**Hand-over note: polishing arm for the basin line**

The customer sells finishing equipment to machine builders, who put it into their own polishing cells. Hand polishing of washbasins is slow and dusty, and staff are hard to find. They want a six-axis articulated robot arm on a floor pedestal, with a polishing spindle and a stand for the work. They expect to take 400 a year.

**Work**
- 7 kg at the tool face, tool included, with a reach of 918 mm to the wrist centre. The load's centre may lie 100 mm ahead of the face and 50 mm to the side.
- Typical workpiece: an oval basin 590 × 204 × 155 mm, 11 kg, laid on by hand from a low trolley. Its rim may be 450 mm above the floor at most. Polishing force is up to 15 N.
- The base turns at least 150° each way. The tool turns at least 300° each way, so that a pass round the wall isn't broken off.
- The three main axes reach 250°/s and the wrist axes 450°/s. Repeatability is ±0.05 mm.
- Polishing heads have M6 shanks and run at 10,000 rpm or more.

**Fit**
- Tool face to ISO 9409-1-40-4-M6.
- The control cabinet is the builder's: 200 V drives, one cable, with a size 10B hood.
- Some builders will move the arm to their own frame, so it must come off the pedestal and go back in place. Arm under 45 kg.
- No wider than 125 mm at the wrist. Pedestal within a 700 mm circle.
- Polishing dust and splashed paste all day: IP54.

**Money**
Factory cost should be about €9,000 without the cabinet. Tooling has to pay back in the first year.

**Our means**
We mill, turn, grind, weld, paint and assemble, and our sister works winds servo motors. Outside we have foundries for all the usual methods, forges, moulders, sheet-metal and tube shops, gear cutters, board makers and the bearing and drive trade.

The designer's answer:

**1. What the load asks of each axis**

With the load's centre 100 mm ahead of the tool face and 50 mm aside, and the face 68 mm from the wrist centre, its lever at the wrist is √(168² + 50²) = 175 mm. Link masses are estimates. J1 is upright, so no weight turns it.

| Axis | Worst static torque | Rated |
|---|---|---|
| J2 | 7 × 9.81 × 0.99 m = 68 N m, plus about 70 for 16 kg of arm at 0.45 m: 138 | 178 |
| J3 | 7 × 9.81 × 0.59 m = 41 N m, plus about 20 for the links | 82 |
| J4, J5 | 7 × 9.81 × 0.175 m = 12 N m | 17, 16.6 |
| J6 | 7 × 9.81 × 0.05 m = 3.4 N m | 9 |

**2. Links that put the wrist over a low basin**

- J2 lies 100 mm ahead of J1. The upper arm is 400 mm, the elbow offset 105 and the forearm 405. Reach is 100 + 400 + √(105² + 405²) = 918 mm.
- The work plate is 235 mm above the floor, so the rim stands at 390.
- The work stand is bolted down like the pedestal. Loose, its 40 kg would tip under someone leaning on a corner of the plate, 0.23 m outside the disc, with 40 × 0.17 / 0.23 = 30 kg. Its disc has four Ø14 holes on a 300 mm circle for bonded M12 floor studs. Even 100 kg on the corner then pulls the far stud with no more than (100 × 0.23 − 40 × 0.17) × 9.81 / 0.33 = 480 N. The plate keeps a drill from the holes, so the floor is marked through them and drilled with the stand set aside.
- With the tool straight down, its tip is 256 mm below the wrist centre. At the basin's floor the wrist is then 499 mm up. A 210 mm pedestal puts J2 at 495, so the arm works level with its shoulder.
- The farthest point of the basin is about 803 mm from J1.

**3. Gears without backlash, and one large motor three times**

- Planetary gears are cheaper, but their backlash at 918 mm would use up the repeatability. All six axes take strain wave reducers.
- J1, J2 and J3 share one 750 W, 2.4 N m motor.
- J2 could take J1's 80:1 ratio, but its rating would fall to J1's 140 N m against 138 needed. It gets 100:1, and 4,800 rpm still gives 288°/s.
- J1's crossed-roller bearing carries the whole arm. J2's peak tilts it with an estimated 465 N m, so it is ordered for 510. The bearing's section, 80 × 120 × 16 mm, has a static limit of 2,060.

**4. The J1 motor stands in the turret**

Under the reducer, a 121 mm motor would not fit a base 112 mm high. Instead the reducer's output is fixed to a pillar in the base, and its housing turns with the turret. The motor stands above it in an open well. The room round the pillar takes two rolling cable loops, which allow ±170°.

**5. A slim wrist that lets cables through**

- A J5 motor on its own axis would add 90 mm to one side. It lies across the forearm instead, with a 22:22 belt to the joint. Width is 2 × (40 + 0.8 + 14.5) = 111 mm.
- A J4 motor in line would block the cable way. It lies 33.6 mm below the axis and drives a hollow reducer by a 24:40 belt. J4 and J5 use the same 100 W motor design.
- The J5 fork holds the wrist in a bearing in each cheek: a 6707 on the drive side and a 6807 on a hollow stub shaft. The cables enter the wrist through that shaft.
- J6 has a frameless motor inside the wrist body.

**6. Spindle power through a full turn**

A lead twisted 360° in the 101.5 mm tube through J6 would see 3,500°/m, while thin robot cable bears about 1,000. A slip ring on the spindle's back takes the turning. J4 and J5 turn less, so there the wires lie loose and twist: 190° in 278 mm and 120° in 136 mm.

**7. Links that are stiff, light and cheap to tool**

- Die casting can't core a closed box, and its tools don't pay back on 400 sets. Milling from solid wastes metal on a 511 mm arm. Turret, upper arm, elbow, nose, forearm and wrist are sand cast in A356 and milled at their seats.
- The base does not swing, so it is ductile iron.
- The upper arm is a closed box with 6 mm inner and outer walls. Its core leaves by two Ø24 holes under the cable cover.
- Eight M8 screws on a 55 mm circle carry J2's 433 N m peak: 433 / (8 × 0.0275) = 2.0 kN of friction each. At a coefficient of 0.15 that takes 13 kN of preload, and a class 12.9 M8 can give about 29. Washers spread the load on the aluminium: 13 kN on 137 mm² is 95 MPa, against a yield of about 165.

**8. Keeping dust out and the arm in its place**

- Lip seals run at J1 and J4. O-rings, gaskets or flange sealant close the joints between housings.
- Four M10 screws and two Ø8 dowels, one in a slot, let the arm leave the pedestal and return to position.
- Each reducer is centred by its pilot and clocked by dowels in radial slots.

**9. End stops**

Urethane buffers stop J1, J2, J3 and J5 just past their limits. Stretched out at 360°/s, the arm holds an estimated 250 J about J1, too much for a small buffer. The controller has to brake from 56° before the limit. The buffers take a stall or a bump at teaching speed and are renewed after a crash.

**Making**

- *Pedestal and stand:* laser-cut S235 plate, a rolled drum and a sawn column, welded. The arm's threads and dowel holes are cut after welding.
- *Castings:* drafted, cored, milled, then painted.
- *Round parts:* adapters, guide pipe, forearm tube and tool adapter are turned in 6061; shafts and tool flange in C45, with the bearing seats ground.
- *Covers:* PC-ABS in moulds without slides for the arm cover. One side cover serves both sides of the fork.
- *Flat parts:* laser cut. The motor plates are steel, because their M4 threads are only 4 mm deep.
- *Bought:* reducers, belts, bearings, seals, spindle, slip ring and connector. Motors come from the sister works.

**Assembly**

1. Weld the pedestal and the stand.
2. Join motor, adapter and reducer of J1 and J2 on the bench, then screw both drives into the turret.
3. Set the turret on the base, screw the J1 output from below and bolt the base to the pedestal.
4. Hang the upper arm on J2, then the elbow with its J3 and J4 drives.
5. Add nose, forearm tube, forearm and fork filler.
6. Fit the wrist body, the J5 reducer with a shim picked to suit, the J6 stator, the stub shaft, and then the J5 motor with its belt.
7. Build in the rest of J6, then tool flange, adapter and spindle.
8. Draw in and clamp the harnesses, and close the covers.

*Service:* two couplings behind the elbow cover part the harness, so that the J4 belt can be changed. A finger reaches that belt through a plugged Ø22 hole.

**Check against the brief**

| Target | Verdict |
|---|---|
| 7 kg at 918 mm | Met on static torque, by the estimated link masses |
| Basin rim 450 mm | Met: 390 |
| 15 N on a loose basin | To be tested with paste under it: it stays put if friction is above 15 / (11 × 9.81) = 0.14 |
| Base 150°, tool 300° each way | Met: 170° and 360° |
| 250 and 450°/s | Met: slowest are J2 at 288 and J4 at 500 |
| ±0.05 mm | To be tested |
| M6 heads, 10,000 rpm | Met: 12,000 |
| ISO tool face, 10B hood, one cable, 200 V | Met: four M6 on a 40 mm circle round a Ø25 pilot; one 10B inlet takes all wires; 200 V motors |
| Arm comes off and returns to place | Met: four screws, two dowels |
| Arm under 45 kg | Met: about 39, to be weighed |
| Wrist 125 mm, pedestal 700 mm | Met: 111 and 590 |
| IP54 | To be tested |
| 400 a year; €9,000, tooling payback | Not costed: parts, labour and tooling have to be added up from quotes before release. Sand casting, shared motors and shared covers serve it |

**Trade-offs and open points**

- The stops do not catch the arm at full speed; safety there rests on the controller. The arm's instructions must require of the builder a safety-rated watch that brakes J1, J2 and J3 ahead of their limits, and a fence with an interlocked door; the customer has yet to agree to that. One need is still missed: the watch may take dearer encoders, which the model doesn't have. Whether the present ones will do has to be worked out with the makers of the builders' drives before release. J4 has no stop at all, so only the controller keeps its cables from twisting too far. Before release it must get a trailing stop, which allows its 380° of travel, or be included in the watch.
- The reducers have slimmer cases than stock units, so they are made to order.
- J4's cable twist, 190° / 0.278 m = 683°/m, is close to the 690 or so that its thickest cable bears. It needs a life test, and so does J5's: 120° / 0.136 m = 882°/m, where thin cable bears about 1,000.
- The basin lies loose on the work stand, and polishing with more force needs a fixture for it. So does 15 N, if the basin slips on paste; the model has no fixture yet.

design.py (build123d, millimetres) builds the pieces and their assembly, and ends with product, the parts list, where each made piece names the folder of its shop programs. Its other words: bodies: what moves as one, the first standing still; joins: how the copies of a body hold; joints: a tree, each at 0 in the pose drawn; couples: gears, screws, belts and cables; order: each copy with the way it comes from, and how far; show: about six seconds of the product at work; stands: false if it is held, hung or bolted down; mounted: what a wall, door or bench holds; yearly: how many are made in a year; spec: the ratings, loads, sizes and flows of such a product; drives: what moves each axis; tools: tool points with their payload; unit: two parts of one bought reducer or screw; harnesses: wires and cables with their ends, holds and runs, cut to length; tolerances: datums, sizes and fits that matter, by piece. Part 1 of 4:

FILE: design.py
"""Six-axis arm, 7 kg at 918 mm, on its pedestal, with a polishing spindle and a work stand."""

import itertools
import math
from collections import namedtuple
from functools import cache

from build123d import *


# ---------------------------------------------------------------- axes
# Each link has its own frame: -x is forward, the motors stand out to -y.
PEDESTAL_H = 210
SHOULDER = (-100, 285)  # J2 from the middle of the foot: x, z
ARM_LENGTH = 400  # J2 to J3
ELBOW_OFFSET = 105  # J3 to the forearm's axis
FOREARM_LENGTH = 405  # J3 to the wrist centre, along the forearm
FLANGE_Z = -68  # wrist centre to the tool face
POSE = {"J1": 10, "J2": 36.5, "J3": -16, "J4": 0, "J5": 74, "J6": 0}
LIMITS = {"J1": (-170, 170), "J2": (-105, 133), "J3": (-205, 65), "J4": (-190, 190), "J5": (-120, 120), "J6": (-360, 360)}

BASE_AT = Pos(0, 0, PEDESTAL_H)
TURRET_AT = BASE_AT * Rot(0, 0, POSE["J1"])
ARM_AT = TURRET_AT * Pos(SHOULDER[0], 0, SHOULDER[1]) * Rot(0, -POSE["J2"], 0)
ELBOW_AT = ARM_AT * Pos(0, 0, ARM_LENGTH) * Rot(0, -POSE["J3"], 0) * Pos(0, 0, ELBOW_OFFSET)
FORE_AT = ELBOW_AT * Rot(-POSE["J4"], 0, 0) * Pos(-FOREARM_LENGTH, 0, 0)
WRIST_AT = FORE_AT * Rot(0, 90 - POSE["J5"], 0)
TOOL_AT = WRIST_AT * Rot(0, 0, -POSE["J6"])

# ---------------------------------------------------------------- shared features
PITCH = {2: 0.4, 2.5: 0.45, 3: 0.5, 4: 0.7, 5: 0.8, 6: 1, 8: 1.25, 10: 1.5, 12: 1.5}  # coarse, but for the grease plugs' M12 x 1.5
CLEAR = {2: 2.4, 2.5: 2.9, 3: 3.4, 4: 4.5, 5: 5.5, 6: 6.6, 8: 9, 10: 11}
HEAD = {2: (3.8, 1.5), 2.5: (4.5, 2), 3: (5.5, 2.5), 4: (7, 3), 5: (8.5, 4), 6: (10, 5), 8: (13, 6), 10: (16, 8)}  # ISO 4762: head, key
LEAD_IN = 0.5
FIT = 0.03  # comes off every pilot
DRAFT = 1.5
SLOPE = math.tan(math.radians(DRAFT))
GASKET_T, GASKET_GAP = 1, 0.8  # free and squeezed
CENTRE = [(0, 0)]
DOWEL_L = {3: 8, 4: 8, 6: 14}  # ISO 2338, half in a link and half in its reducer
DOWEL_TRAVEL, DOWEL_PLAY = 0.6, 0.02  # where a pilot or another dowel centres a joint, a dowel only clocks it, in a radial slot
ZERO_PIN, WRIST_ZERO_PIN = 4, 3  # gauge pins on both sides of each joint set its zero
UP, DOWN = (Align.CENTER, Align.CENTER, Align.MIN), (Align.CENTER, Align.CENTER, Align.MAX)
WAYS = {"+X": (1, 0, 0), "-X": (-1, 0, 0), "+Y": (0, 1, 0), "-Y": (0, -1, 0), "+Z": (0, 0, 1), "-Z": (0, 0, -1)}

# Holes in the face that looks along `way` and lies at `at`; spots are the two other coordinates.
# kind: drill, tap, tap through, ream, flat (counterbore), room (milled clearance), seat (H7, with a lead-in).
Holes = namedtuple("Holes", "kind way at spots d depth")


def polar(r, angle, centre=(0, 0)):
    return centre[0] + r * math.cos(math.radians(angle)), centre[1] + r * math.sin(math.radians(angle))


def ring(pcd, count, start=0, centre=(0, 0)):
    return [polar(pcd / 2, start + 360 * k / count, centre) for k in range(count)]


def grid(us, vs):
    return [(u, v) for u in us for v in vs]


def mirrored(half):
    """Points or corners, and their mirror images about the second axis on the way back."""
    return [*half, *[(-u, *rest) for u, *rest in half[::-1]]]


def point(way, at, spot):
    u, v = spot
    return {"X": (at, u, v), "Y": (u, at, v), "Z": (u, v, at)}[way[1]]


def on(way, at, spot=(0, 0), x=None):
    """A place on a face, with z along the way that the face looks."""
    return Location(Plane(point(way, at, spot), x_dir=WAYS[x or ("+Y" if way[1] == "X" else "+X")], z_dir=WAYS[way]))


def side(y):
    """The plane at y, sketched in x and z."""
    return Plane.XZ.offset(-y)


def pilot_depth(holes):
    return holes.depth + 3 * PITCH[holes.d]


def dowel_holes(way, at, spots, d, centre=(0, 0)):
    return Holes("ream", way, at, [(centre[0] + u, centre[1] + v) for u, v in spots], d, DOWEL_L[d] / 2 + 0.5)


def cut_holes(*patterns):
    for h in patterns:
        with Locations(*[on(h.way, h.at, spot) for spot in h.spots]):
            Cylinder(h.d / 2, h.depth, align=DOWN, mode=Mode.SUBTRACT)
            if h.kind == "tap":
                Cylinder((h.d - PITCH[h.d]) / 2, pilot_depth(h), align=DOWN, mode=Mode.SUBTRACT)
            if h.kind == "seat":
                Cone(h.d / 2 - LEAD_IN, h.d / 2 + LEAD_IN, 2 * LEAD_IN, align=DOWN, mode=Mode.SUBTRACT)


def cut_drill_points(h):
    with Locations(*[on(h.way, h.at, spot) * Pos(0, 0, -h.depth) for spot in h.spots]):
        Cone(0, h.d / 2, 0.3 * h.d, align=DOWN, mode=Mode.SUBTRACT)


def dowel_slot(h, spot):
    with BuildSketch(Plane(point(h.way, h.at, spot), x_dir=point(h.way, 0, spot), z_dir=WAYS[h.way])) as sketch:
        SlotCenterToCenter(DOWEL_TRAVEL, h.d + DOWEL_PLAY)
    return sketch.sketch


def cut_dowel_slots(h):
    for spot in h.spots:
        extrude(dowel_slot(h, spot), -h.depth, mode=Mode.SUBTRACT)


def outline(corners, plane=Plane.XY):
    """A polygon whose corners (u, v, radius) are rounded."""
    with BuildSketch(plane) as sketch:
        with BuildLine():
            Polyline([c[:2] for c in corners], close=True)
        make_face()
        for u, v, radius in (c for c in corners if len(c) == 3):
            fillet(sketch.vertices().sort_by_distance((u, v, 0))[0], radius)
    return sketch.sketch


def drawn_in(corners, inset):
    """The same anticlockwise polygon with every side moved inward."""
    moved = []
    for before, (u, v, radius), after in zip(corners[-1:] + corners[:-1], corners, corners[1:] + corners[:1]):
        a, b = math.atan2(v - before[1], u - before[0]), math.atan2(after[1] - v, after[0] - u)
        turn = (b - a + math.pi) % math.tau - math.pi
        moved.append((*polar(inset / math.cos(turn / 2), math.degrees(a + turn / 2) + 90, (u, v)), radius - math.copysign(inset, turn)))
    return moved


def panel(us, vs, radius, plane=Plane.XY, inset=0):
    """A rounded rectangle between two pairs of coordinates."""
    with BuildSketch(plane) as sketch:
        with Locations((sum(us) / 2, sum(vs) / 2)):
            RectangleRounded(us[1] - us[0] - 2 * inset, vs[1] - vs[0] - 2 * inset, max(radius - inset, 1))
    return sketch.sketch


def turned(profile, place=Location()):
    """A profile of (radius, z) corners, revolved about z."""
    with BuildPart() as part:
        revolve(outline(profile, Plane.XZ), Axis.Z)
    return place * part.part


def boss(way, at, spot, d, height, mode=Mode.ADD):
    """A drafted boss whose top, d across, lies at `at`."""
    with Locations(on(way, at, spot)):
        Cone(d / 2 + SLOPE * height, d / 2, height, align=DOWN, mode=mode)


def block(xs, ys, zs, mode=Mode.ADD):
    with Locations((xs[0], ys[0], zs[0])):
        Box(xs[1] - xs[0], ys[1] - ys[0], zs[1] - zs[0], align=Align.MIN, mode=mode)


def crowned(plane, corners, radii, inset=0):
    """A symmetric section of eight arcs: four corners of its right half from the top down; radii of top, corner, side, corner and bottom (0: straight)."""
    right = [(u - a * inset, v - b * inset) for (u, v), (a, b) in zip(corners, ((0.4, 1), (1, 0.4), (1, -0.4), (0.4, -1)))]
    points = [(-right[0][0], right[0][1]), *right, *[(-u, v) for u, v in right[::-1]]]
    with BuildSketch(plane) as sketch:
        with BuildLine():
            for a, b, radius in zip(points, points[1:], (*radii, *radii[3:0:-1])):
                RadiusArc(a, b, radius - inset) if radius else Line(a, b)
        make_face()
    return sketch.sketch


def round_row(d, spread=3):
    """Corners and radii that make a crowned section a circle."""
    return [polar(d / 2, a) for a in (45 + spread, 45 - spread, spread - 45, -45 - spread)], (d / 2,) * 5


def sleeve(outer, inner, zs):
    with BuildPart() as part:
        with BuildSketch(Plane.XY.offset(zs[0])):
            Circle(outer / 2)
            Circle(inner / 2, mode=Mode.SUBTRACT)
        extrude(amount=zs[1] - zs[0])
    return part.part


# ---------------------------------------------------------------- servo motors (bought)
# z = 0 is the flange's face and the shaft points up; the sockets sit on the +x side.
Servo = namedtuple("Servo", "frame diagonal flange pilot pilot_h pcd screw screws shaft shaft_l stator brake cap_d length rotor_d")
SERVO_80 = Servo(80, 105, 8, 70, 3, 90, 5, 4, 19, 25, 71, 88, 56, 121, 42)
SERVO_40 = Servo(40, 54, 5, 30, 2.5, 46, 4, 2, 8, 12, 50, 72, 37, 90, 19)
KEY_W, KEY_TOP = 6, 12  # DIN 6885 key on the 19 mm shaft
SHAFT_FLAT = 3.5  # on the 8 mm shafts
Plug = namedtuple("Plug", "z d height gland_d reach")  # sealed right-angle M12 plugs; their glands look along +y
PLUGS = {"power": Plug(-61.5, 18, 18, 13, 24), "encoder": Plug(-79.5, 15, 15, 10, 22)}
M12_D, M12_DEPTH = 12, 7
SOCKETS_40 = {"power": (24.5, -6, -40), "encoder": (24.5, 6, -40)}  # mouths, looking along -z
RUN_GAP = 0.3
CORD, GROOVE_W, GROOVE_H = 1.5, 2.1, 1.15  # O-ring and its face groove


def servo_section(m, z):
    with BuildSketch(Plane.XY.offset(z)) as sketch:
        Rectangle(m.frame, m.frame)
        Circle(m.diagonal / 2, mode=Mode.INTERSECT)
        with PolarLocations(m.pcd / 2 + m.screw, 4, 45):  # flutes for the screws and their driver
            SlotCenterToCenter(2 * m.screw, HEAD[m.screw][0] + 1, mode=Mode.SUBTRACT)
    return sketch.sketch


def make_motor_plug(p):
    with BuildPart() as part:
        Cylinder(p.d / 2, p.height, align=UP)
        fillet(part.edges().sort_by(Axis.Z)[-1], 1)
        add(sleeve(p.d, p.d - 1, (2.4, 3)), mode=Mode.SUBTRACT)  # above the coupling nut
        Cylinder(M12_D / 2, M12_DEPTH - 1, align=DOWN)
        with Locations(on("+Y", 0, (0, gland_height(p)))):
            Cylinder(p.gland_d / 2, p.reach, align=UP)
        chamfer(part.edges().sort_by(Axis.Y)[-1], 1.5)
    return part.part


def gland_height(p):
    return p.height - p.gland_d / 2 - 1.5


def socket(p):
    return Holes("drill", "+X", SERVO_80.frame / 2, [(0, p.z)], M12_D, M12_DEPTH)


def make_servo_stator(m):
    with BuildPart() as part:
        with BuildSketch():
            Rectangle(m.frame, m.frame)
            Circle(m.diagonal / 2, mode=Mode.INTERSECT)
            with PolarLocations(m.pcd / 2, m.screws, 45):
                Circle(CLEAR[m.screw] / 2, mode=Mode.SUBTRACT)
        extrude(amount=-m.flange)
        extrude(servo_section(m, -m.stator), m.stator - m.flange)
        Cylinder((m.pilot - FIT) / 2, m.pilot_h, align=UP)
        if m is SERVO_80:
            cut_holes(socket(PLUGS["power"]))
            add(sleeve(m.pilot + 2 * GROOVE_W, m.pilot - FIT, (-GROOVE_H, 0)), mode=Mode.SUBTRACT)
        else:
            block((19, 29.5), (-12, 12), (SOCKETS_40["power"][2], -24))
            with Locations(*SOCKETS_40.values()):
                Box(7.3, 10.3, 12, mode=Mode.SUBTRACT)
        with Locations((0, 0, -m.flange)):
            Cylinder(m.rotor_d / 2 + 0.5, m.stator, align=DOWN, mode=Mode.SUBTRACT)
        Hole(m.shaft / 2 + 0.05)
    return part.part


def make_servo_brake(m):
    with BuildPart() as part:
        extrude(servo_section(m, -m.brake), m.brake - m.stator)
        chamfer(part.faces().sort_by(Axis.Z)[0].edges().filter_by(GeomType.LINE).sort_by(SortBy.LENGTH)[-4:], 0.8)
        if m is SERVO_80:
            cut_holes(socket(PLUGS["encoder"]))
        with Locations((0, 0, -m.stator)):  # room for the friction disc
            Cylinder(0.35 * m.frame + 0.5, 5, align=DOWN, mode=Mode.SUBTRACT)
        Cylinder(m.shaft / 2 + 0.05, m.length, align=DOWN, mode=Mode.SUBTRACT)
    return part.part


def make_servo_encoder(m):
    r, collar, top, end = m.cap_d / 2, max(m.pilot / 2, m.cap_d / 2 + 0.4), -m.brake, -m.length
    with BuildPart() as part:
        revolve(outline([(0, end), (r, end, 2), (r, top - 4), (collar, top - 3), (collar, top), (r - 2, top), (r - 2, end + 2), (0, end + 2)], Plane.XZ), Axis.Z)
    return part.part


def make_servo_rotor(m, shaft_l=None):
    tip = shaft_l or m.shaft_l
    with BuildPart() as part:
        with Locations((0, 0, tip)):
            Cylinder((m.shaft - 0.01) / 2, tip + m.brake + 8, align=DOWN)
        chamfer(part.edges().sort_by(Axis.Z)[-1], LEAD_IN)
        for d, top, height in ((m.rotor_d, -m.flange - 3, m.stator - m.flange - 6), (0.7 * m.frame, -m.stator - 1, 3), (m.cap_d - 12, -m.brake - 6, 2)):  # magnets, brake disc, code disc
            with Locations((0, 0, top)):
                Cylinder(d / 2, height, align=DOWN)
        if m is SERVO_80:
            block((0, KEY_TOP), (-KEY_W / 2, KEY_W / 2), (5, tip - 2))
            cut_holes(Holes("drill", "+Z", tip, CENTRE, 5, 14))
        else:
            block((SHAFT_FLAT, m.shaft), (-m.shaft, m.shaft), (m.pilot_h + 1, tip), Mode.SUBTRACT)
    return part.part


# ---------------------------------------------------------------- strain wave units (bought)
# z = 0 is the input side of the flange; the output looks up. It runs in a crossed roller bearing, but at J5, where the wrist lies between two ball bearings.
# They are built to order: their cases are slimmer than those of stock units of the same sizes
Unit = namedtuple("Unit", "od flange screw spots spigot back body top out_d face out_screw out_spots cup bore tail dowel dowel_spot out_dowel out_dowels")
J5_OUT_SPOTS = [polar(14.5, a) for a in (13, 167, 193, 347)]
UNIT_32 = Unit(130, 7, 5, ring(120, 12, 15), 108, 10, 100, 38, 80, 42, 8, ring(55, 8, 22.5), 78, 14, 20, 4, (60, 0), 6, ring(66, 2))
# The whole arm tilts on J1, with 465 N m at J2's peak: its crossed roller has the section 80 x 120 x 16, whose static limit is 2060 N m
UNIT_J1, J1_RACE_D = UNIT_32._replace(od=140, spots=ring(130, 12, 25), body=120, dowel_spot=polar(65, 10)), 98
UNIT_25 = Unit(107, 7, 4, ring(97, 12, 15), 85, 10, 79, 31, 64, 35, 6, ring(42, 8, 22.5), 62, 14, 24, 4, (48.5, 0), 6, ring(53, 2))
OPEN_UNITS = UNIT_J1, UNIT_32, UNIT_25
UNIT_20 = Unit(90, 8, 4, ring(82, 8), 72, 25.5, 72, 18, 60, 19, 4, ring(43, 8, 22.5), 51, 21, 30.5, 4, polar(41, 112.5), 4, ring(44, 2))
UNIT_17 = Unit(60, 6, 3, ring(54, 6, 30), 40, 3, 48, 14.5, 35, 17, 3, J5_OUT_SPOTS, 42, 0, 12, 3, (27, 0), 3, ring(29, 2, 38))
J5_BEARING = UNIT_17.out_d, 44, 5  # 6707, in the unit's neck
J5_BEARING_Z = UNIT_17.top - J5_BEARING[2]
UNIT_14 = Unit(62, 13, 3, ring(54, 6), 46, 22, 46, 13, 44, 13.5, 3, ring(33, 8, 22.5), 36, 14, 23, 3, polar(27, 30), 3, [(-16.5, 0)])
ADAPTER_SPOTS = ring(95, 4, -18)  # tapped in the back of the size 32 units, where a driver passes the motor's sockets
J4_PULLEY_SPOTS, J4_HUB_L = ring(27.5, 6), 4.6
J4_PILOT = 32
SIDE_TIP_SPOTS = ring(54, 3, 60)  # the side covers' front screws, tapped in the size 17 unit
J6_SHAFT_D, J6_SOCKET, J6_PRESS = 20, 8, 0.03  # shaft and socket are ground
J6_INPUT_BORE = 12  # smaller than the output's, through which an anvil backs the wave generator while the shaft is pressed in
GREASE_PORT, PLUG_L, OUTPUT_RING = 12, 10, 17  # DIN 906 plug, and the O-ring between the output and its link
SUNK = 3.2  # counterbores of the two wrist units


def cam_span(u):
    """Where the wave generator lies in the cup."""
    low = 0.5 if u is UNIT_17 else 2 - u.back
    return low, low + u.cup / 8


def make_unit_housing(u):
    low = cam_span(u)[0]
    with BuildPart() as part:
        Cylinder((u.spigot - FIT) / 2, u.back, align=DOWN)
        chamfer(part.edges().sort_by(Axis.Z)[0], LEAD_IN)
        Cylinder((u.od - FIT) / 2, u.flange, align=UP)
        Cylinder((u.body - FIT) / 2, u.top, align=UP)
        cut_dowel_slots(Holes("room", "+Z", u.flange, [u.dowel_spot], u.dowel, u.flange))
        cut_holes(Holes("drill", "+Z", u.flange, u.spots, CLEAR[u.screw], u.flange),
                  Holes("room", "+Z", u.face, CENTRE, (J1_RACE_D if u is UNIT_J1 else u.out_d) + 0.1, 2.2 * u.out_screw + RUN_GAP),
                  Holes("room", "+Z", u.top, CENTRE, u.cup + 2 * RUN_GAP, u.top - low + RUN_GAP),
                  Holes("room", "+Z", u.top, CENTRE, hub_d(u) + 0.1, u.top + u.back))
        if u in (UNIT_J1, UNIT_32):  # the backs of the large units are open: the wave generator comes out with the motor, and the cup is regreased there
            cut_holes(Holes("drill", "-Z", -u.back, ADAPTER_SPOTS, 4, 9), Holes("room", "-Z", -u.back, CENTRE, ADAPTER_PILOT, 2))
            add(sleeve(ADAPTER_RING + 2 * GROOVE_W, ADAPTER_RING, (-u.back, GROOVE_H - u.back)), mode=Mode.SUBTRACT)
        if u is UNIT_25:
            cut_holes(Holes("room", "-Z", -u.back, CENTRE, u.cup + 2 * RUN_GAP, 2))
            add(sleeve(u.spigot + 2 * GROOVE_W, u.spigot - FIT, (0, GROOVE_H)), mode=Mode.SUBTRACT)
        if u is UNIT_17:
            cut_holes(Holes("flat", "-Z", 0, u.spots, 5.8, SUNK), Holes("drill", "-Z", 0, SIDE_TIP_SPOTS, 3, u.flange), Holes("seat", "+Z", u.top, CENTRE, *J5_BEARING[1:]))
        if u is UNIT_14:
            cut_holes(Holes("flat", "+Z", u.flange, u.spots, 6, SUNK))
    return part.part


def hub_d(u):
    return {140: 34, 130: 34, 107: 32, 90: 26, 60: 8, 62: 25}[u.od]


def make_unit_output(u):
    with BuildPart() as part:
        with Locations((0, 0, u.face)):
            Cylinder((u.out_d - FIT) / 2, 2.2 * u.out_screw, align=DOWN)
        chamfer(part.edges().sort_by(Axis.Z)[-1], LEAD_IN)
        cup_end = J5_BEARING_Z - 0.3 if u is UNIT_17 else u.face - 2 * u.out_screw
        if u is UNIT_J1:
            add(sleeve(J1_RACE_D, u.cup, (u.face - 2.2 * u.out_screw, u.top)))
        if u is UNIT_17:  # diaphragm, and the bearing's shoulder and journal
            r, floor = u.out_d / 2, cup_end - 0.8
            add(turned([(0, floor), (u.cup / 2, floor), (u.cup / 2, cup_end), (r + 1, cup_end), (r + 1, J5_BEARING_Z), (r, J5_BEARING_Z), (r, u.top), (0, u.top)]))
        add(sleeve(u.cup, u.cup - 2, (cam_span(u)[0], cup_end)))  # flexspline
        cut_holes(Holes("drill", "+Z", u.face, u.out_spots, u.out_screw, 2 * u.out_screw))
        cut_dowel_slots(dowel_holes("+Z", u.face, u.out_dowels, u.out_dowel))
        if u.bore:
            cut_holes(Holes("seat", "+Z", u.face, CENTRE, u.bore, u.face))
        if u is UNIT_20:
            cut_holes(Holes("seat", "+Z", u.face, CENTRE, J4_PILOT, 3))
    return part.part


def make_unit_input(u):
    low, high = cam_span(u)
    shaft_end = SERVO_80.shaft_l - u.tail - 4
    with BuildPart() as part:
        with Locations((0, 0, low)):  # wave generator
            Cylinder(u.cup / 2 - 1.05, high - low, align=UP)
        with Locations((0, 0, -u.tail)):
            Cylinder((hub_d(u) - 0.01) / 2, u.tail + (shaft_end + 3 if u in OPEN_UNITS else 6), align=UP)
            if u is UNIT_20:
                Cylinder(17, J4_HUB_L, align=UP)
        if u in OPEN_UNITS:
            cut_holes(Holes("seat", "-Z", -u.tail, CENTRE, SERVO_80.shaft, u.tail + shaft_end), Holes("drill", "-Z", -u.tail, CENTRE, CLEAR[5], 50))
            block((0, KEY_TOP + 0.3), (-KEY_W / 2 - 0.01, KEY_W / 2 + 0.01), (-u.tail, shaft_end), Mode.SUBTRACT)
        elif u is UNIT_17:
            block((SHAFT_FLAT, 8), (-4, 4), (-u.tail, -u.back - 0.5), Mode.SUBTRACT)
        else:
            cut_holes(Holes("room", "-Z", -u.tail, CENTRE, J6_INPUT_BORE if u is UNIT_14 else u.bore, 50))
            cut_holes(Holes("drill", "-Z", -u.tail, J4_PULLEY_SPOTS, 3, J4_HUB_L) if u is UNIT_20 else Holes("seat", "-Z", -u.tail, CENTRE, J6_SHAFT_D - J6_PRESS, J6_SOCKET))
    return part.part


ADAPTER_D, ADAPTER_T, ADAPTER_PILOT, ADAPTER_RING, ADAPTER_BORE = 106, 14, 80, 83, 40
ADAPTER_SCREWS = [(u, -v) for u, v in ADAPTER_SPOTS]
ADAPTER_PROFILE = [(ADAPTER_BORE / 2, -1), ((ADAPTER_PILOT - FIT) / 2 - 0.3, -1), ((ADAPTER_PILOT - FIT) / 2, -0.7), ((ADAPTER_PILOT - FIT) / 2, 0), (ADAPTER_D / 2 - LEAD_IN, 0), (ADAPTER_D / 2, LEAD_IN),
                   (ADAPTER_D / 2, ADAPTER_T - LEAD_IN), (ADAPTER_D / 2 - LEAD_IN, ADAPTER_T), (SERVO_80.pilot / 2 + 0.3, ADAPTER_T), (SERVO_80.pilot / 2, ADAPTER_T - 0.3),
                   (SERVO_80.pilot / 2, ADAPTER_T - 4), (ADAPTER_BORE / 2, ADAPTER_T - 4)]
ADAPTER_HOLES = {
    "motor": Holes("tap", "+Z", ADAPTER_T, ring(SERVO_80.pcd, 4, 45), 5, 9.5),  # blind: the O-ring seals on the face behind them
    "unit": Holes("drill", "+Z", ADAPTER_T, ADAPTER_SCREWS, CLEAR[4], ADAPTER_T),
    "unit heads": Holes("flat", "+Z", ADAPTER_T, ADAPTER_SCREWS, 8, 8),
}


def make_motor_adapter():
    with BuildPart() as part:
        revolve(outline(ADAPTER_PROFILE, Plane.XZ), Axis.Z)
        cut_holes(*ADAPTER_HOLES.values())
    return part.part


# ---------------------------------------------------------------- pedestal and work stand
PLATE_T = 15
FLOOR_DISC_D, DRUM_D, DRUM_T, DRUM_SEAM = 590, 390, 6, 0.5
DRUM_H = PEDESTAL_H - 2 * PLATE_T
VENT_D = 30
ANCHOR_D, ANCHOR_SPOTS = 14, ring(330, 8, 22.5)  # eight bonded M12 floor studs beside the drum's wall; the disc is levelled on shims and grouted
TOP_OPENING_D = 150  # under the J1 grease plug and output screws
HAND_HOLE_ANGLES, HAND_HOLE_ZS = (20, 76), (30, 150)  # in the drum's far side, for the floor nuts and the underside of J1
DOWEL_PRESS = 0.03
FOOT_SPOTS, FOOT_DOWELS = grid((-85, 85), (-85, 85)), [(0, -88), (0, 88)]
TOP_HOLES = {
    "foot": Holes("tap through", "+Z", PLATE_T, FOOT_SPOTS, 10, PLATE_T),
    "dowels": Holes("ream", "+Z", PLATE_T, FOOT_DOWELS, 8 - DOWEL_PRESS, PLATE_T),
}
STAND_XY, STAND_DISC_D, COLUMN_D, COLUMN_T, COLUMN_H = (-672, -27), 360, 168, 5, 210
STAND_ANCHOR_SPOTS = ring(300, 4, 45)  # bonded M12 floor studs, set with the stand aside; a spanner reaches their nuts under the work plate
WORK_XY, WORK_SIZE, WORK_T = (-645, -27), 550, 10
WORK_Z = PLATE_T + COLUMN_H + WORK_T
BASIN_XY, BASIN_L, BASIN_W, BASIN_H, BASIN_WALL, BASIN_COVE = (-672, -6), 590, 204, 155, 8, 32


def make_floor_disc():
    with BuildPart() as part:
        add(sleeve(FLOOR_DISC_D, VENT_D, (0, PLATE_T)))
        cut_holes(Holes("drill", "+Z", PLATE_T, ANCHOR_SPOTS, ANCHOR_D, PLATE_T))
    return part.part


def make_pedestal_drum():
    with BuildPart() as part:
        add(sleeve(DRUM_D, DRUM_D - 2 * DRUM_T, (0, DRUM_H)))
        block((-DRUM_SEAM / 2, DRUM_SEAM / 2), (0, DRUM_D), (0, DRUM_H), Mode.SUBTRACT)  # welded seam
        wedge = outline([(0, 0), *[polar(DRUM_D, angle) for angle in HAND_HOLE_ANGLES]], Plane.XY.offset(HAND_HOLE_ZS[0]))
        extrude(wedge, HAND_HOLE_ZS[1] - HAND_HOLE_ZS[0], mode=Mode.SUBTRACT)
    return part.part


def make_pedestal_top():
    with BuildPart() as part:
        add(sleeve(DRUM_D, TOP_OPENING_D, (0, PLATE_T)))
        cut_holes(*TOP_HOLES.values())
    return part.part


def make_stand_disc():
    with BuildPart() as part:
        add(sleeve(STAND_DISC_D, VENT_D, (0, PLATE_T)))
        cut_holes(Holes("drill", "+Z", PLATE_T, STAND_ANCHOR_SPOTS, ANCHOR_D, PLATE_T))
    return part.part


def make_stand_column():
    return sleeve(COLUMN_D, COLUMN_D - 2 * COLUMN_T, (0, COLUMN_H))


def make_work_plate():
    with BuildPart() as part:
        with BuildSketch():
            RectangleRounded(WORK_SIZE, WORK_SIZE, 4)
        extrude(amount=WORK_T)
    return part.part


def make_basin():
    with BuildPart() as part:
        with BuildSketch():
            SlotOverall(BASIN_L, BASIN_W, rotation=90)
        extrude(amount=BASIN_H)
        with BuildPart(mode=Mode.SUBTRACT) as bowl:
            for z, wall in ((BASIN_WALL, 2.25 * BASIN_WALL), (BASIN_H - 14, 1.5 * BASIN_WALL), (BASIN_H, 3)):  # floor, side, flared rim
                with BuildSketch(Plane.XY.offset(z)):
                    SlotOverall(BASIN_L - 2 * wall, BASIN_W - 2 * wall, rotation=90)
            loft(ruled=True)
            fillet(bowl.edges().group_by(Axis.Z)[0] + bowl.edges().group_by(Axis.Z)[2], BASIN_COVE)
    return part.part


# ---------------------------------------------------------------- base
FOOT, FOOT_T, FOOT_PAD = 200, 12, 42
BASE_R, BASE_H = 95, 112
J1_SEAL, TRACK_Z = (180, 195, 7), 105  # lip seal in the turret's skirt; it runs on the base's rim above this level
J1_SEAT = 113  # the reducer's flange under the turret
J1_FACE = J1_SEAT - UNIT_32.face
PILLAR_TOP, PILLAR_ROOF = J1_FACE + 3, J1_FACE - 13
BASE_PROFILE = [(0, 6), (BASE_R + 3.5, 6), (BASE_R + 3.5, FOOT_T - 0.2), (BASE_R + 1, FOOT_T + 1.5), (BASE_R, FOOT_T + 5), (BASE_R - 1.8, BASE_H), (BASE_R - 8.5, BASE_H),
                (BASE_R - 10.4, FOOT_T, 4), (47, FOOT_T, 4), (45.5, PILLAR_TOP), (0, PILLAR_TOP)]
PILLAR_ROOM = [(0, 0), (39, 0), (37.5, PILLAR_ROOF, 3), (0, PILLAR_ROOF)]
BOX_X, BOX_Y, BOX_H, BOX_BLEND = 136, 47.5, 79, 24
BOX_ROOM = (-38, 38), (FOOT_T, 71), 8
J1_STOP_R, J1_LUG_W = 105, 14
ZERO_FLAT_Y, ZERO_FLAT_Z = -92, 88  # the J1 gauge lies on this flat and takes the turret's pin
CLAMP_X, CLAMP_YS, CLAMP_ZS = 51, (-27, 27), (13, 62)  # pad on the pillar for the harness clips and the earth screw: a driver reaches them through the box
BASE_CLIP_SPOTS, BASE_EARTH_SPOT = [(21, 36), (-21, 44)], (0, 55)
PLATE_SPOTS = grid((-39, 39), (8, 73))
BASE_HOLES = {
    "foot": Holes("drill", "-Z", 0, FOOT_SPOTS, CLEAR[10], FOOT_T),
    "dowel": Holes("ream", "-Z", 0, FOOT_DOWELS[:1], 8, 9),
    "drain": Holes("drill", "-Z", 0, [polar(59, -55)], 6.6, FOOT_T),
    "clip and earth": Holes("tap", "+X", CLAMP_X, [*BASE_CLIP_SPOTS, BASE_EARTH_SPOT], 4, 8),
    "zero mark": Holes("drill", "-Y", ZERO_FLAT_Y, [(0, ZERO_FLAT_Z + 4)], 3, 1),
    "J1 heads": Holes("flat", "-Z", PILLAR_ROOF, UNIT_32.out_spots, 14, 2),
    "J1 pilot": Holes("seat", "+Z", PILLAR_TOP, CENTRE, UNIT_32.out_d, 3),
    "J1": Holes("drill", "+Z", J1_FACE, UNIT_32.out_spots, CLEAR[8], J1_FACE - PILLAR_ROOF),
    "J1 dowels": dowel_holes("+Z", J1_FACE, UNIT_32.out_dowels, UNIT_32.out_dowel),
    "O-ring": Holes("room", "+Z", J1_FACE, CENTRE, OUTPUT_RING + 2 * CORD, GROOVE_H),
    "grease": Holes("tap through", "+Z", J1_FACE - GROOVE_H, CENTRE, GREASE_PORT, J1_FACE - GROOVE_H - PILLAR_ROOF),
    "plate": Holes("tap", "+X", BOX_X, PLATE_SPOTS, 4, 9),
}
FOOT_DOWEL_SLOT = BASE_HOLES["dowel"]._replace(kind="room", spots=FOOT_DOWELS[1:])


def box_plan(y, z):
    """The connector box's sides blend into the drum."""
    half = [(BOX_X, y), (82, y, BOX_BLEND), (68, y + 14)]
    return outline([(u, -v, *rest) for u, v, *rest in half[::-1]] + half, Plane.XY.offset(z))


@cache
def base_body():
    with BuildPart() as part:
        extrude(panel((-FOOT / 2, FOOT / 2), (-FOOT / 2, FOOT / 2), 8), FOOT_T, taper=DRAFT)
        chamfer(part.edges().group_by(Axis.Z)[-1], 1)
        for spans in itertools.permutations([(-FOOT_PAD / 2, FOOT_PAD / 2), (-FOOT / 2 - 1.2, -FOOT / 4)]):  # pads on two edges
            extrude(panel(*spans, 1), FOOT_T - 0.5, taper=DRAFT)
        loft([box_plan(BOX_Y + 1.5, 0), box_plan(BOX_Y, BOX_H)])
        fillet(part.edges().filter_by(Axis.X).group_by(Axis.Z)[-1], 3)
        extrude(panel((FOOT / 2 - 6, BOX_X - 3), (-BOX_Y - 3.5, BOX_Y + 3.5), 2), 23, taper=DRAFT)  # pads low on the box
        extrude(panel((88, J1_STOP_R + 10), (-J1_LUG_W / 2, J1_LUG_W / 2), 2, Plane.XY.offset(BOX_H - 1)), TRACK_Z - BOX_H + 0.8, taper=DRAFT)  # J1 stop lug
        with Locations((0, 0, FOOT_T)):
            Cylinder(BASE_R - 4, BASE_H, align=UP, mode=Mode.SUBTRACT)
        revolve(outline(BASE_PROFILE, Plane.XZ), Axis.Z)
        extrude(panel((32, CLAMP_X + 3), CLAMP_YS, 3, Plane.XY.offset(FOOT_T - 1)), CLAMP_ZS[1] - FOOT_T + 1, taper=DRAFT)
    return part.part


def box_room(end=BOX_X):
    with BuildPart() as part:
        extrude(panel(*BOX_ROOM, Plane.YZ.offset(68)), end - 68)
    return part.part


def make_base():
    with BuildPart() as part:
        add(base_body())
        add(box_room(), mode=Mode.SUBTRACT)
        revolve(outline(PILLAR_ROOM, Plane.XZ), Axis.Z, mode=Mode.SUBTRACT)
        track = J1_SEAL[0] / 2
        add(turned([(track, TRACK_Z), (BASE_R, TRACK_Z), (BASE_R, BASE_H), (track - LEAD_IN, BASE_H), (track, BASE_H - LEAD_IN)]), mode=Mode.SUBTRACT)
        block((-BASE_R, BASE_R), (-BASE_R, ZERO_FLAT_Y), (ZERO_FLAT_Z, BASE_H), Mode.SUBTRACT)
        block((CLAMP_X, CLAMP_X + 4), CLAMP_YS, CLAMP_ZS, Mode.SUBTRACT)
        cut_holes(*BASE_HOLES.values())
        cut_dowel_slots(FOOT_DOWEL_SLOT)
        cut_drill_points(BASE_HOLES["zero mark"])
    return part.part


# The connector plate and what it carries are drawn in the base's y and z.
COVER_T, CONNECTOR_T = 2, 4
CONNECTOR_PLATE = (-BOX_Y + 1, BOX_Y - 1), (2, BOX_H - 1), 4
# Bulkhead housing of size 10B, EN 175301-801: flange 93 x 43, fixing 83 x 32, cut-out 65 x 35
INLET_Z, INLET_W, INLET_H, INLET_FLANGE, INLET_HEIGHT, INLET_BACK = 37, 65, 35, (93, 43, 4), 27, 6
INLET_SPOTS = grid((-41.5, 41.5), (INLET_Z - 16, INLET_Z + 16))
# Its frame has a leading earth contact, a 400 V module for the phases and a screened one for brakes and encoders
POWER_PINS = grid([4.6 * k - 19 for k in range(6)], [INLET_Z - 11.5 + 4.6 * k for k in range(6)])
SIGNAL_PINS = grid((11.5, 15, 18.5), range(INLET_Z - 12, INLET_Z + 13, 3))
EARTH_PIN, SCREEN_PIN, MODULE_WALL = (-26, INLET_Z), (22, INLET_Z), (6.5, 8.5)
BOARD_W, BOARD_H, BOARD_T, BOARD_Z, BOARD_GAP = 70, 30, 1.6, 54.5, 35  # high in the box, the cell uppermost
BOARD_SPOTS = [(-30.5, -10), (30.5, -10)]
CELL_Y = -5.6
CELL_SPOTS = [(-8.5, CELL_Y), (8.5, CELL_Y)]  # pegs of the backup cell's holder
BOARD_POSTS = [(u, BOARD_Z - v) for u, v in BOARD_SPOTS]
INLET_HOLES = Holes("tap through", "+Z", CONNECTOR_T, INLET_SPOTS, 4, CONNECTOR_T)


def flat_piece(shape, thickness, *holes, window=None):
    """A sheet with round holes (spots, diameter) and a window."""
    with BuildPart() as part:
        extrude(shape, thickness, dir=(0, 0, 1))
        if window:
            extrude(window, thickness, dir=(0, 0, 1), mode=Mode.SUBTRACT)
        cut_holes(*[Holes("drill", "+Z", thickness, spots, d, thickness) for spots, d in holes])
    return part.part


def inlet_window(inset=0):
    return panel((-INLET_W / 2, INLET_W / 2), (INLET_Z - INLET_H / 2, INLET_Z + INLET_H / 2), 2, inset=inset)


def make_connector_plate():
    return flat_piece(panel(*CONNECTOR_PLATE), CONNECTOR_T, (PLATE_SPOTS, CLEAR[4]), (INLET_SPOTS, INLET_HOLES.d), (BOARD_POSTS, CLEAR[3]), window=inlet_window())


def make_connector_gasket():
    return flat_piece(panel(*CONNECTOR_PLATE), GASKET_T, (PLATE_SPOTS, CLEAR[4]), window=panel(*BOX_ROOM))


def make_inlet():
    width, height, flange = INLET_FLANGE
    with BuildPart() as part:
        extrude(panel((-width / 2, width / 2), (INLET_Z - height / 2, INLET_Z + height / 2), 4), flange)
        extrude(inlet_window(-3.5), INLET_HEIGHT)
        extrude(inlet_window(2), -INLET_BACK)
        extrude(Pos(0, 0, 16) * inlet_window(), INLET_HEIGHT, mode=Mode.SUBTRACT)
        block(MODULE_WALL, (INLET_Z - 15, INLET_Z + 15), (0, INLET_HEIGHT - 2))
        with Locations(EARTH_PIN):
            Cylinder(2, INLET_HEIGHT, align=UP)
        with Locations(on("+X", 0, (INLET_Z, 15))):  # studs for the hood's lever
            with Locations((0, 0, INLET_W / 2 + 4), (0, 0, -INLET_W / 2 - 4)):
                Cylinder(3, 6)
        cut_holes(Holes("drill", "+Z", flange, INLET_SPOTS, CLEAR[4], flange), Holes("drill", "+Z", 16, POWER_PINS, 1.6, 5), Holes("drill", "+Z", 16, SIGNAL_PINS, 1, 5))
    return part.part


def make_encoder_board():
    return flat_piece(panel((-BOARD_W / 2, BOARD_W / 2), (-BOARD_H / 2, BOARD_H / 2), 4), BOARD_T, (BOARD_SPOTS + CELL_SPOTS, 3.2))


# ---------------------------------------------------------------- turret
RING_R, RING_Z, DECK_Z = 112, 106, 132
UNDER_Z = BASE_H + 4  # too low for the harness to climb over the base's rim
RING_PROFILE = [(0, RING_Z), (RING_R, RING_Z), (RING_R, 127, 3), (RING_R - 14, 133), (0, 142)]
UNDER_ROOM = [(0, RING_Z), (95, RING_Z), (94.5, UNDER_Z, 1.5), (73, UNDER_Z, 1), (72, J1_SEAT), (0, J1_SEAT)]
BARREL_R, BARREL_Y, J2_SEAT = 65.5, -23, 34
COLUMN_FRONT = [(-137, 226), (-123, 205), (-114, 184), (-111, 160), (-111, 120)]
COLUMN_BACK = -45
TUB_Y, TUB_R, TUB_WALL = 92, 109, 6.5
TUB_RIM = [(-68, 226), (-50, 190, 50), (-17, 168), (-16, 156, 4), (14, 156, 4), (16, 174, 4), (120, 174)]  # the guard wall's top edge: x, z
TUB_COVE = [(128, 7.5), (133, 2.8), (141, -0.2)]  # the wall blends into the ledge: z, and how far it stands out
RIM_SPOTS = [polar(TUB_R - TUB_WALL / 2, angle) for angle in (10, -23, -56)]  # tapped for the user's cable brackets
TUB_RIB = [(91, DECK_Z), (TUB_R, DECK_Z), (TUB_R, DECK_Z + 20)], -18, 5  # between deck and wall: corners in x and z, y, thickness
TUB_LOW = 143  # the wall under the upper arm
EAR = (-48, -12), (130, 182), 6  # carries the shoulder's cable clip
EAR_SPOT = (-32, 168)
DECK_HOLE_D, DECK_HOLE_SPOTS = 20, [polar(79, 16), polar(79, -4)]  # for the arm's bundle and the J1 and J2 leads; the board's plugs pass
DECK_CLIP_SPOT, TURRET_EARTH_SPOT, EARTH_SEAT_Z = (0, -76.5), (73, -42), DECK_Z - 1.5
J2_STOP_ANGLES, J2_STOP_R, J2_STOP_Y, J2_LUG_D = (228, 287.5), 77, 9, 22  # the first meets the arm's lug; the second, inside the column, its striker screw
J2_STOPS = [polar(J2_STOP_R, angle, SHOULDER) for angle in J2_STOP_ANGLES]
APRON = [(-70, 120), (-70, 125), (BARREL_Y, 131, 26), (BARREL_Y, 180), (J2_SEAT, 180), (J2_SEAT, 131, 26), (75, 125), (75, 120)]  # the column's flare onto the ring: y, z
LEDGE_PADS = [((-24, -4), -113), ((36, 56), -107)]  # span in x, and face; tapped for the lifting bracket
ZERO_SPOT, ZERO_SEAT_Z = (SHOULDER[0], 26), SHOULDER[1] + BARREL_R - 1.5  # a flat on top of the barrel
TURRET_HOLES = {
    "J1 seat": Holes("seat", "-Z", J1_SEAT, CENTRE, UNIT_32.spigot, UNIT_32.back + ADAPTER_T + 1),
    "J1": Holes("tap", "-Z", J1_SEAT, [(-v, -u) for u, v in UNIT_J1.spots], 5, 11),
    "J1 dowel": dowel_holes("-Z", J1_SEAT, [(-UNIT_J1.dowel_spot[1], -UNIT_J1.dowel_spot[0])], UNIT_J1.dowel),
    "seal": Holes("seat", "-Z", RING_Z, CENTRE, J1_SEAL[1], J1_SEAL[2]),
    "J1 zero": Holes("ream", "-Z", RING_Z, [(0, -J1_STOP_R)], ZERO_PIN, 6),
    "J1 stop": Holes("tap", "-Z", RING_Z, [(-J1_STOP_R, 0)], 8, 22),
    "deck clip": Holes("tap through", "-Z", UNDER_Z, [DECK_CLIP_SPOT], 4, DECK_Z - UNDER_Z),
    "bushes": Holes("drill", "-Z", J1_SEAT, DECK_HOLE_SPOTS, DECK_HOLE_D, DECK_Z - J1_SEAT),
    "earth seat": Holes("flat", "+Z", DECK_Z, [TURRET_EARTH_SPOT], 16, DECK_Z - EARTH_SEAT_Z),
    "rim": Holes("tap", "+Z", TUB_RIM[-1][1], RIM_SPOTS, 3, 8),
    "earth": Holes("tap", "+Z", EARTH_SEAT_Z, [TURRET_EARTH_SPOT], 4, 8.5),
    "J2 seat": Holes("seat", "+Y", J2_SEAT, [SHOULDER], UNIT_32.spigot, 24),
    "J2": Holes("tap", "+Y", J2_SEAT, ring(120, 12, 15, SHOULDER), 5, 11),
    "J2 dowel": dowel_holes("+Y", J2_SEAT, [UNIT_32.dowel_spot], UNIT_32.dowel, SHOULDER),
    "J2 stops": Holes("tap through", "+Y", J2_SEAT, J2_STOPS, 10, J2_SEAT - J2_STOP_Y),
    "drain": Holes("flat", "+Y", TUB_Y + 10, [(10, DECK_Z + 3.5)], 8, 22),
    "J2 zero": Holes("ream", "+Z", ZERO_SEAT_Z, [ZERO_SPOT], ZERO_PIN, 6),
    **{f"lifting {k + 1}": Holes("tap", "-Y", y, [(sum(xs) / 2, 124.5)], 8, 13) for k, (xs, y) in enumerate(LEDGE_PADS)},
    "ear": Holes("tap through", "+Y", TUB_Y, [EAR_SPOT], 4, TUB_WALL),
}


def column_section(y):
    """Column and barrel seen from the side, crowned about the parting at y = 0."""
    r, fall = BARREL_R - SLOPE * abs(y), RING_R - math.sqrt(RING_R ** 2 - y ** 2)
    front = [(x + SLOPE * abs(y) + fall * min(k / 3, 1), z) for k, (x, z) in enumerate(COLUMN_FRONT)]
    chin, nape = polar(r, 212, SHOULDER), polar(r, -33, SHOULDER)
    with BuildSketch(side(y)) as sketch:
        with BuildLine():
            ThreePointArc(nape, polar(r, 90, SHOULDER), chin)
            Spline(chin, *front, tangents=(polar(1, 302), (0, -1)))
            Polyline(front[-1], (COLUMN_BACK, front[-1][1]), nape)
        make_face()
    return sketch.sketch


def tub_plan(z, inset=0):
    y = TUB_Y - inset
    with BuildSketch(Plane.XY.offset(z)) as sketch:
        add(outline([(-104 + 1.6 * inset, -18), (-12 + 0.35 * inset, -y, 50), (120, -y), (120, y), (-52 + 0.45 * inset, y, 8), (-104 + 1.6 * inset, 26)]))
        Circle(TUB_R - inset, mode=Mode.INTERSECT)
    return sketch.sketch


@cache
def turret_column():
    with BuildPart() as part:
        loft([column_section(y) for y in (BARREL_Y, 0, J2_SEAT)], ruled=True)
    return part.part


def stop_lug():
    """Webbed into the barrel above it and the column below."""
    apex = polar(J2_STOP_R + 0.7 * J2_LUG_D, J2_STOP_ANGLES[0], SHOULDER)
    roots = [polar(BARREL_R - 2, J2_STOP_ANGLES[0] + turn, SHOULDER) for turn in (-33, 33)]
    with BuildPart() as part:
        extrude(outline([roots[0], (*apex, J2_LUG_D / 2), roots[1]], side(J2_STOP_Y)), J2_SEAT - J2_STOP_Y, dir=(0, 1, 0), taper=DRAFT)
    return part.part


@cache
def turret_body():
    with BuildPart() as part:
        extrude(tub_plan(120), TUB_RIM[0][1] - 120, dir=(0, 0, 1))
        loft([outline([(x + s * (x < 15) - s * (x >= 14), z - s, *r) for x, z, *r in TUB_RIM] + [(120, 240), (TUB_RIM[0][0], 240)], side(y)) for y, s in ((-TUB_Y - 1, 1.8), (0, 0), (TUB_Y + 1, 1.8))], ruled=True, mode=Mode.SUBTRACT)
        extrude(outline([(J2_SEAT - 1, TUB_LOW + 12), (J2_SEAT + 12, TUB_LOW + 1, 6), (120, TUB_LOW - 1), (120, 240), (J2_SEAT - 1, 240)], Plane.YZ), 120, both=True, mode=Mode.SUBTRACT)
        loft([panel(*EAR, side(TUB_Y - TUB_WALL - 2), -0.3), panel(*EAR, side(TUB_Y))])
        revolve(outline(RING_PROFILE, Plane.XZ), Axis.Z)
        with BuildPart():
            loft([tub_plan(z, -out) for z, out in TUB_COVE])
            Cylinder(TUB_R - 1, 200, align=UP, mode=Mode.INTERSECT)
        add(turret_column())
        with BuildPart():
            extrude(outline(APRON, Plane.YZ.offset(-75)), -45)
            Cylinder(RING_R, 200, align=UP, mode=Mode.INTERSECT)
        add(stop_lug())
        for xs, y in LEDGE_PADS:
            loft([panel(xs, (117, 134), 3, side(y)), panel(xs, (117, 134), 3, side(-TUB_Y + 3), -0.6)])
        boss("+Y", 58, (-88, 150), 24, 30)  # boss beside the column
    return part.part


def tub_room(top=250):
    """The well of the J1 motor and the hollow of the column."""
    with BuildPart() as part:
        extrude(tub_plan(DECK_Z, TUB_WALL), top - DECK_Z, dir=(0, 0, 1))
        fillet(part.edges().group_by(Axis.Z)[0], 3)
        block((-130, -70), (J2_SEAT - 7, 100), (120, top), Mode.SUBTRACT)
        add(turret_column(), mode=Mode.SUBTRACT)
        extrude(outline(TUB_RIB[0], side(TUB_RIB[1])), TUB_RIB[2] / 2, both=True, mode=Mode.SUBTRACT)
        with BuildPart():
            block((-102, -30), (BARREL_Y + 7, J2_SEAT - 7), (DECK_Z, 216))
            fillet(edges(), 5)
        boss("-Y", J2_STOP_Y, J2_STOPS[1], J2_LUG_D, J2_SEAT - J2_STOP_Y - 1, Mode.SUBTRACT)
    return part.part


BARREL_ROOM = [(0, BARREL_Y), (59, BARREL_Y), (57, J2_SEAT - 23, 3), (52, J2_SEAT - 19), (52, J2_SEAT), (0, J2_SEAT)]


def make_turret():
    with BuildPart() as part:
        add(turret_body())
        for room in (tub_room(), turned(UNDER_ROOM), turned(BARREL_ROOM, on("+Y", 0, SHOULDER))):
            add(room, mode=Mode.SUBTRACT)
        block((ZERO_SPOT[0] - 20, ZERO_SPOT[0] + 20), (2 * ZERO_SPOT[1] - J2_SEAT, J2_SEAT), (ZERO_SEAT_Z, ZERO_SEAT_Z + 2), Mode.SUBTRACT)
        cut_holes(*TURRET_HOLES.values())
        cut_drill_points(TURRET_HOLES["J2 zero"])
    return part.part


# ---------------------------------------------------------------- upper arm
HUB_R = 61, 50  # at J2 and J3
ARM_REAR = [(62, 70), (64, 125), (68, 190), (69, 235), (62, 270), (46, 312), (45, 350)]
ARM_FRONT = [(-33, 357), (-14, 318), (-7, 275), (-8, 225), (-10, 175), (-16, 140), (-34, 95), (-55, 42)]
HUB_Y, ARM_IN, ARM_OUT = 47, 55, 90
ARM_ROWS = [(ARM_IN, 0, 0), (70, 1.8, 1), (82, 6, 3), (ARM_OUT, 11, 4)]  # y, how far the outline has drawn in, and how far it has moved rearward
HUB_CONE = 66, 150  # the inner face rises to the J2 hub between these radii
ARM_FACE = J2_SEAT + UNIT_32.face  # both outputs bear here
ELBOW_SPOT = (0, ARM_LENGTH)
J3_ZERO_R = 60
# Between its hubs the arm is a closed box; the core leaves by two holes under the cover
ARM_HOLLOW = [(-36, 68, 10), (55, 68, 10), (63, 245, 60), (37, 322, 10), (-7, 322, 10), (1, 275, 60), (-3, 150, 60)]
ARM_HOLLOW_YS, ARM_CORE_SPOTS, ARM_CORE_D = (ARM_IN + 6, ARM_OUT - 6), [(26, 138), (30, 244)], 24
ARM_COVER = [(6, 92.5, 6), (57, 92.5, 6), (63.5, 237, 45), (47, 295.5, 6), (6, 295.5, 6)]  # the harness's duct
ARM_COVER_H = 16
ARM_COVER_SPOTS = [(12, 98), (51, 98), (11.5, 195), (56, 195), (11.5, 290), (42, 290)]
ARM_CABLE_X, SHEATH_D = 26.5, 10
ARM_CLIP_SPOTS = [(ARM_CABLE_X + SHEATH_D / 2 + 8, z) for z in (110, 276)]
ARM_EARTH_SPOT = (44.5, 175)
LUG_Y, STRIKER_SPOT, STRIKER_Y = 35.5, polar(75, 48), 49
WASHER_T, HEAD_SINK = 1.6, 6  # ISO 7089 washers, 300 HV, spread the output screws' load on the casting

ARM_HOLES = {
    "J2 face": Holes("room", "-Y", HUB_Y, CENTRE, UNIT_32.od + 3, 2),  # faced to run 3 clear of the J2 unit's screw heads
    "J2 room": Holes("room", "-Y", HUB_Y, CENTRE, UNIT_32.body + 3, ARM_FACE - 3 - HUB_Y),
    "J2 pilot": Holes("seat", "-Y", ARM_FACE - 3, CENTRE, UNIT_32.out_d, 3),
    "J3 room": Holes("room", "-Y", ARM_IN, [ELBOW_SPOT], UNIT_25.body + 3, ARM_FACE - 3 - ARM_IN),
    "J3 pilot": Holes("seat", "-Y", ARM_FACE - 3, [ELBOW_SPOT], UNIT_25.out_d, 3),
    "J2": Holes("drill", "+Y", ARM_OUT, UNIT_32.out_spots, CLEAR[8], ARM_OUT - ARM_FACE),
    "J2 heads": Holes("flat", "+Y", ARM_OUT, UNIT_32.out_spots, 17, HEAD_SINK),
    "J3": Holes("drill", "+Y", ARM_OUT, [(u, v + ARM_LENGTH) for u, v in UNIT_25.out_spots], CLEAR[6], ARM_OUT - ARM_FACE),
    "J3 heads": Holes("flat", "+Y", ARM_OUT, [(u, v + ARM_LENGTH) for u, v in UNIT_25.out_spots], 13, HEAD_SINK),
    "J2 dowels": dowel_holes("-Y", ARM_FACE, UNIT_32.out_dowels, UNIT_32.out_dowel),
    "J3 dowels": dowel_holes("-Y", ARM_FACE, UNIT_25.out_dowels, UNIT_25.out_dowel, ELBOW_SPOT),
    "J2 zero": Holes("ream", "-Y", LUG_Y, [(20, 80)], ZERO_PIN, 6),
    "J3 zero": Holes("ream", "-Y", ARM_IN, [(0, ARM_LENGTH - J3_ZERO_R)], ZERO_PIN, ARM_OUT - ARM_IN),
    "striker seat": Holes("flat", "-Y", HUB_Y, [STRIKER_SPOT], 17, STRIKER_Y - HUB_Y),
    "striker": Holes("tap", "-Y", STRIKER_Y, [STRIKER_SPOT], 10, 22.5),
    "grease": Holes("tap through", "+Y", ARM_OUT, [(0, 0), ELBOW_SPOT], GREASE_PORT, ARM_OUT - ARM_FACE),
    "O-rings": Holes("room", "-Y", ARM_FACE, [(0, 0), ELBOW_SPOT], OUTPUT_RING + 2 * CORD, GROOVE_H),
    "earth": Holes("tap", "+Y", ARM_OUT, [ARM_EARTH_SPOT], 4, 8.5),
    "cover": Holes("tap", "+Y", ARM_OUT, ARM_COVER_SPOTS, 3, 7),
    "clips": Holes("tap", "+Y", ARM_OUT, ARM_CLIP_SPOTS, 4, 8),
}


def arm_section(y, inset, shift=0):
    low, high = (r - inset for r in HUB_R)
    with BuildSketch(Plane(on("-Y", y, (shift, 0)))) as sketch:
        with BuildLine():
            ThreePointArc((-low, 0), (0, -low), (low, 0))
            Spline((low, 0), *[(x - inset, z) for x, z in ARM_REAR], (high, ARM_LENGTH), tangents=((0, 1), (0, 1)))
            ThreePointArc((high, ARM_LENGTH), (0, ARM_LENGTH + high), (-high, ARM_LENGTH))
            Spline((-high, ARM_LENGTH), *[(x + inset, z) for x, z in ARM_FRONT], (-low, 0), tangents=((0, -1), (0, -1)))
        make_face()
    return sketch.sketch


@cache
def arm_body():
    with BuildPart() as part:
        loft([arm_section(HUB_Y, 0.3), arm_section(ARM_IN, 0)])
        add(turned([(HUB_CONE[0], HUB_Y), (HUB_CONE[1], ARM_IN), (500, ARM_IN), (500, HUB_Y)], on("+Y", 0)), mode=Mode.SUBTRACT)
        loft([arm_section(*row) for row in ARM_ROWS])
        loft([panel((6, 29), (68, 92), 5, side(y), inset) for y, inset in ((LUG_Y, 0), (ARM_IN, -0.6))])  # stop lug
    return part.part


def arm_hollow():
    floor, roof = ARM_HOLLOW_YS
    with BuildPart() as part:
        loft([outline(ARM_HOLLOW, side(floor)), outline(drawn_in(ARM_HOLLOW, 6), Plane(on("-Y", roof, (3, 0))))])
        fillet(part.edges().group_by(Axis.Y)[0] + part.edges().group_by(Axis.Y)[-1], 3)
        for spot in [*ARM_COVER_SPOTS, *ARM_CLIP_SPOTS, ARM_EARTH_SPOT]:
            boss("-Y", roof - 8, spot, 11, 9, Mode.SUBTRACT)
        for spot in ARM_CORE_SPOTS:
            boss("+Y", ARM_OUT, spot, ARM_CORE_D, ARM_OUT - roof + 1)
    return part.part


def make_upper_arm():
    with BuildPart() as part:
        add(arm_body())
        add(arm_hollow(), mode=Mode.SUBTRACT)
        cut_holes(*ARM_HOLES.values())
    return part.part


SHELL = 2  # wall of the plastic covers
COVER_LAND = 3  # under their screw heads


def cut_cones(way, at, spots, d, height):
    """Drafted: the screw bosses in a cover's hollow, and the wells for the heads in the bosses."""
    for spot in spots:
        boss(way, at, spot, d, height, Mode.SUBTRACT)


@cache
def arm_cover_skin():
    with BuildPart() as part:
        loft([outline(drawn_in(ARM_COVER, inset), Plane.XY.offset(z)) for z, inset in ((0, 0), (-ARM_COVER_H, 0.5))])
        fillet(part.edges().group_by(Axis.Z)[0], 3)
    return part.part


def arm_cover_room():
    half, top = SHEATH_D / 2 + 0.5, -SHEATH_D - 1.5
    mouth = [(ARM_CABLE_X - half - 0.5, 0), (ARM_CABLE_X - half, top, 4.5), (ARM_CABLE_X + half, top, 4.5), (ARM_CABLE_X + half + 0.5, 0)]  # for the harness
    with BuildPart() as part:
        loft([outline(drawn_in(ARM_COVER, inset + SHELL), Plane.XY.offset(z)) for z, inset in ((0, 0), (SHELL - ARM_COVER_H, 0.5))])
        cut_cones("+Z", 0, ARM_COVER_SPOTS, 9.6, ARM_COVER_H)
        for end in (ARM_COVER[0][1], ARM_COVER[3][1]):
            extrude(outline(mouth, side(end)), 7, both=True)
        add(arm_cover_skin(), mode=Mode.INTERSECT)
    return part.part


def make_arm_cover():
    with BuildPart() as part:
        add(arm_cover_skin())
        add(arm_cover_room(), mode=Mode.SUBTRACT)
        cut_holes(Holes("drill", "+Z", 0, ARM_COVER_SPOTS, CLEAR[3], ARM_COVER_H))
        cut_cones("+Z", -COVER_LAND, ARM_COVER_SPOTS, 6.2, ARM_COVER_H)
    return part.part


# ---------------------------------------------------------------- elbow housing and J4 drive
# The origin lies on the forearm's axis, above J3.
ELBOW_FRONT, ELBOW_BACK, ELBOW_WALL, ELBOW_ROUND = -115, 30, 5, 26
ELBOW_ROWS = [(ELBOW_FRONT, [(28, 44), (44, 26), (44, -54), (33, -63)], (68, 40, 150, 16, 180)),
              (ELBOW_BACK, [(32, 38), (43, 30), (44, -54), (33, -63)], (100, 20, 220, 16, 180))]
J3_SPOT = (0, -ELBOW_OFFSET)
J3_BARREL_R, J3_BARREL_Y = 61, -38
J3_SEAT = ARM_FACE - UNIT_25.face
MOTOR_Y = 13  # the J3 motor's flange face
WELL_R, WELL_TOP = 55, -ELBOW_OFFSET + 42  # the J3 motor's well
TOP_PADS, TOP_PAD_Z = [(-96, -84), (-20, -8)], 53
TOP_PAD_ROWS = [(0, 0), (26, 0.5), (28, 2)]  # y, and how far the pad has drawn in
SIDE_PAD, SIDE_PAD_Y = ((-29, 16), (-45, 25), 10), 50
J4_SEAT = ELBOW_FRONT + UNIT_20.flange
J4_PLATE_X, MOTOR_PLATE_T = -64.5, 4
PLATE_SEAT, LEDGE_STOCK = ((-36, 36), (-41, 7), 10.5), 1.5  # milled across the motor plate's ledges
J4_PLATE_SPOTS = [(-30, -11), (30, -11), (30, -23)]
SILL_Z, REAR_FACE_LOW = -55.5, -60  # the J4 motor slides straight out over the sill with its plate and pulley; the cover's face is milled down into the barrel
REAR_WINDOW = mirrored([(24, SILL_Z, 5), (37, -41, 5), (37, 8, 5)])
REAR_COVER = mirrored([(35, REAR_FACE_LOW + 0.5, 8), (45, -48, 8), (45, 15, 8)])
REAR_SPOTS = mirrored([(35.5, -50.5), (41, -25), (41, 2)])
GROMMET_SPOT, GROMMET_D = (21.5, -7.5), 26  # slit, for the J3 motor's leads; their plugs pass the hole
BELT_HOLE_SPOT, BELT_HOLE_D = (-76, 10), 22  # a finger leads the J4 belt on to its wheel here, and tries its tension
PIPE_SPOT, PIPE_Y, PIPE_D, PIPE_BORE = (-91, -69), 53, 21, 18  # clear of the upper arm when the buffer has bottomed
SUMP = [(-108, -86, 17), (-82, -86, 12), (-48, -50, 3), (-108, -50, 3)]  # leads the harness up from the pipe: x, z
SUMP_ROOM = [(-102, -80, 11), (-84.5, -80, 6), (-58, -52, 2), (-62, -47, 2), (-94, -47, 2), (-102, -63, 6)]
J3_STOP, J3_STOP_Y, J3_STOP_D = (-68.7, -ELBOW_OFFSET + 9.5), 53, 22
J3_ZERO_SPOT = (0, -ELBOW_OFFSET - J3_ZERO_R)
J3_CLIP_X, J3_CLIP_SPOT = J3_BARREL_R, (0, -ELBOW_OFFSET)  # clamps the J3 motor's leads
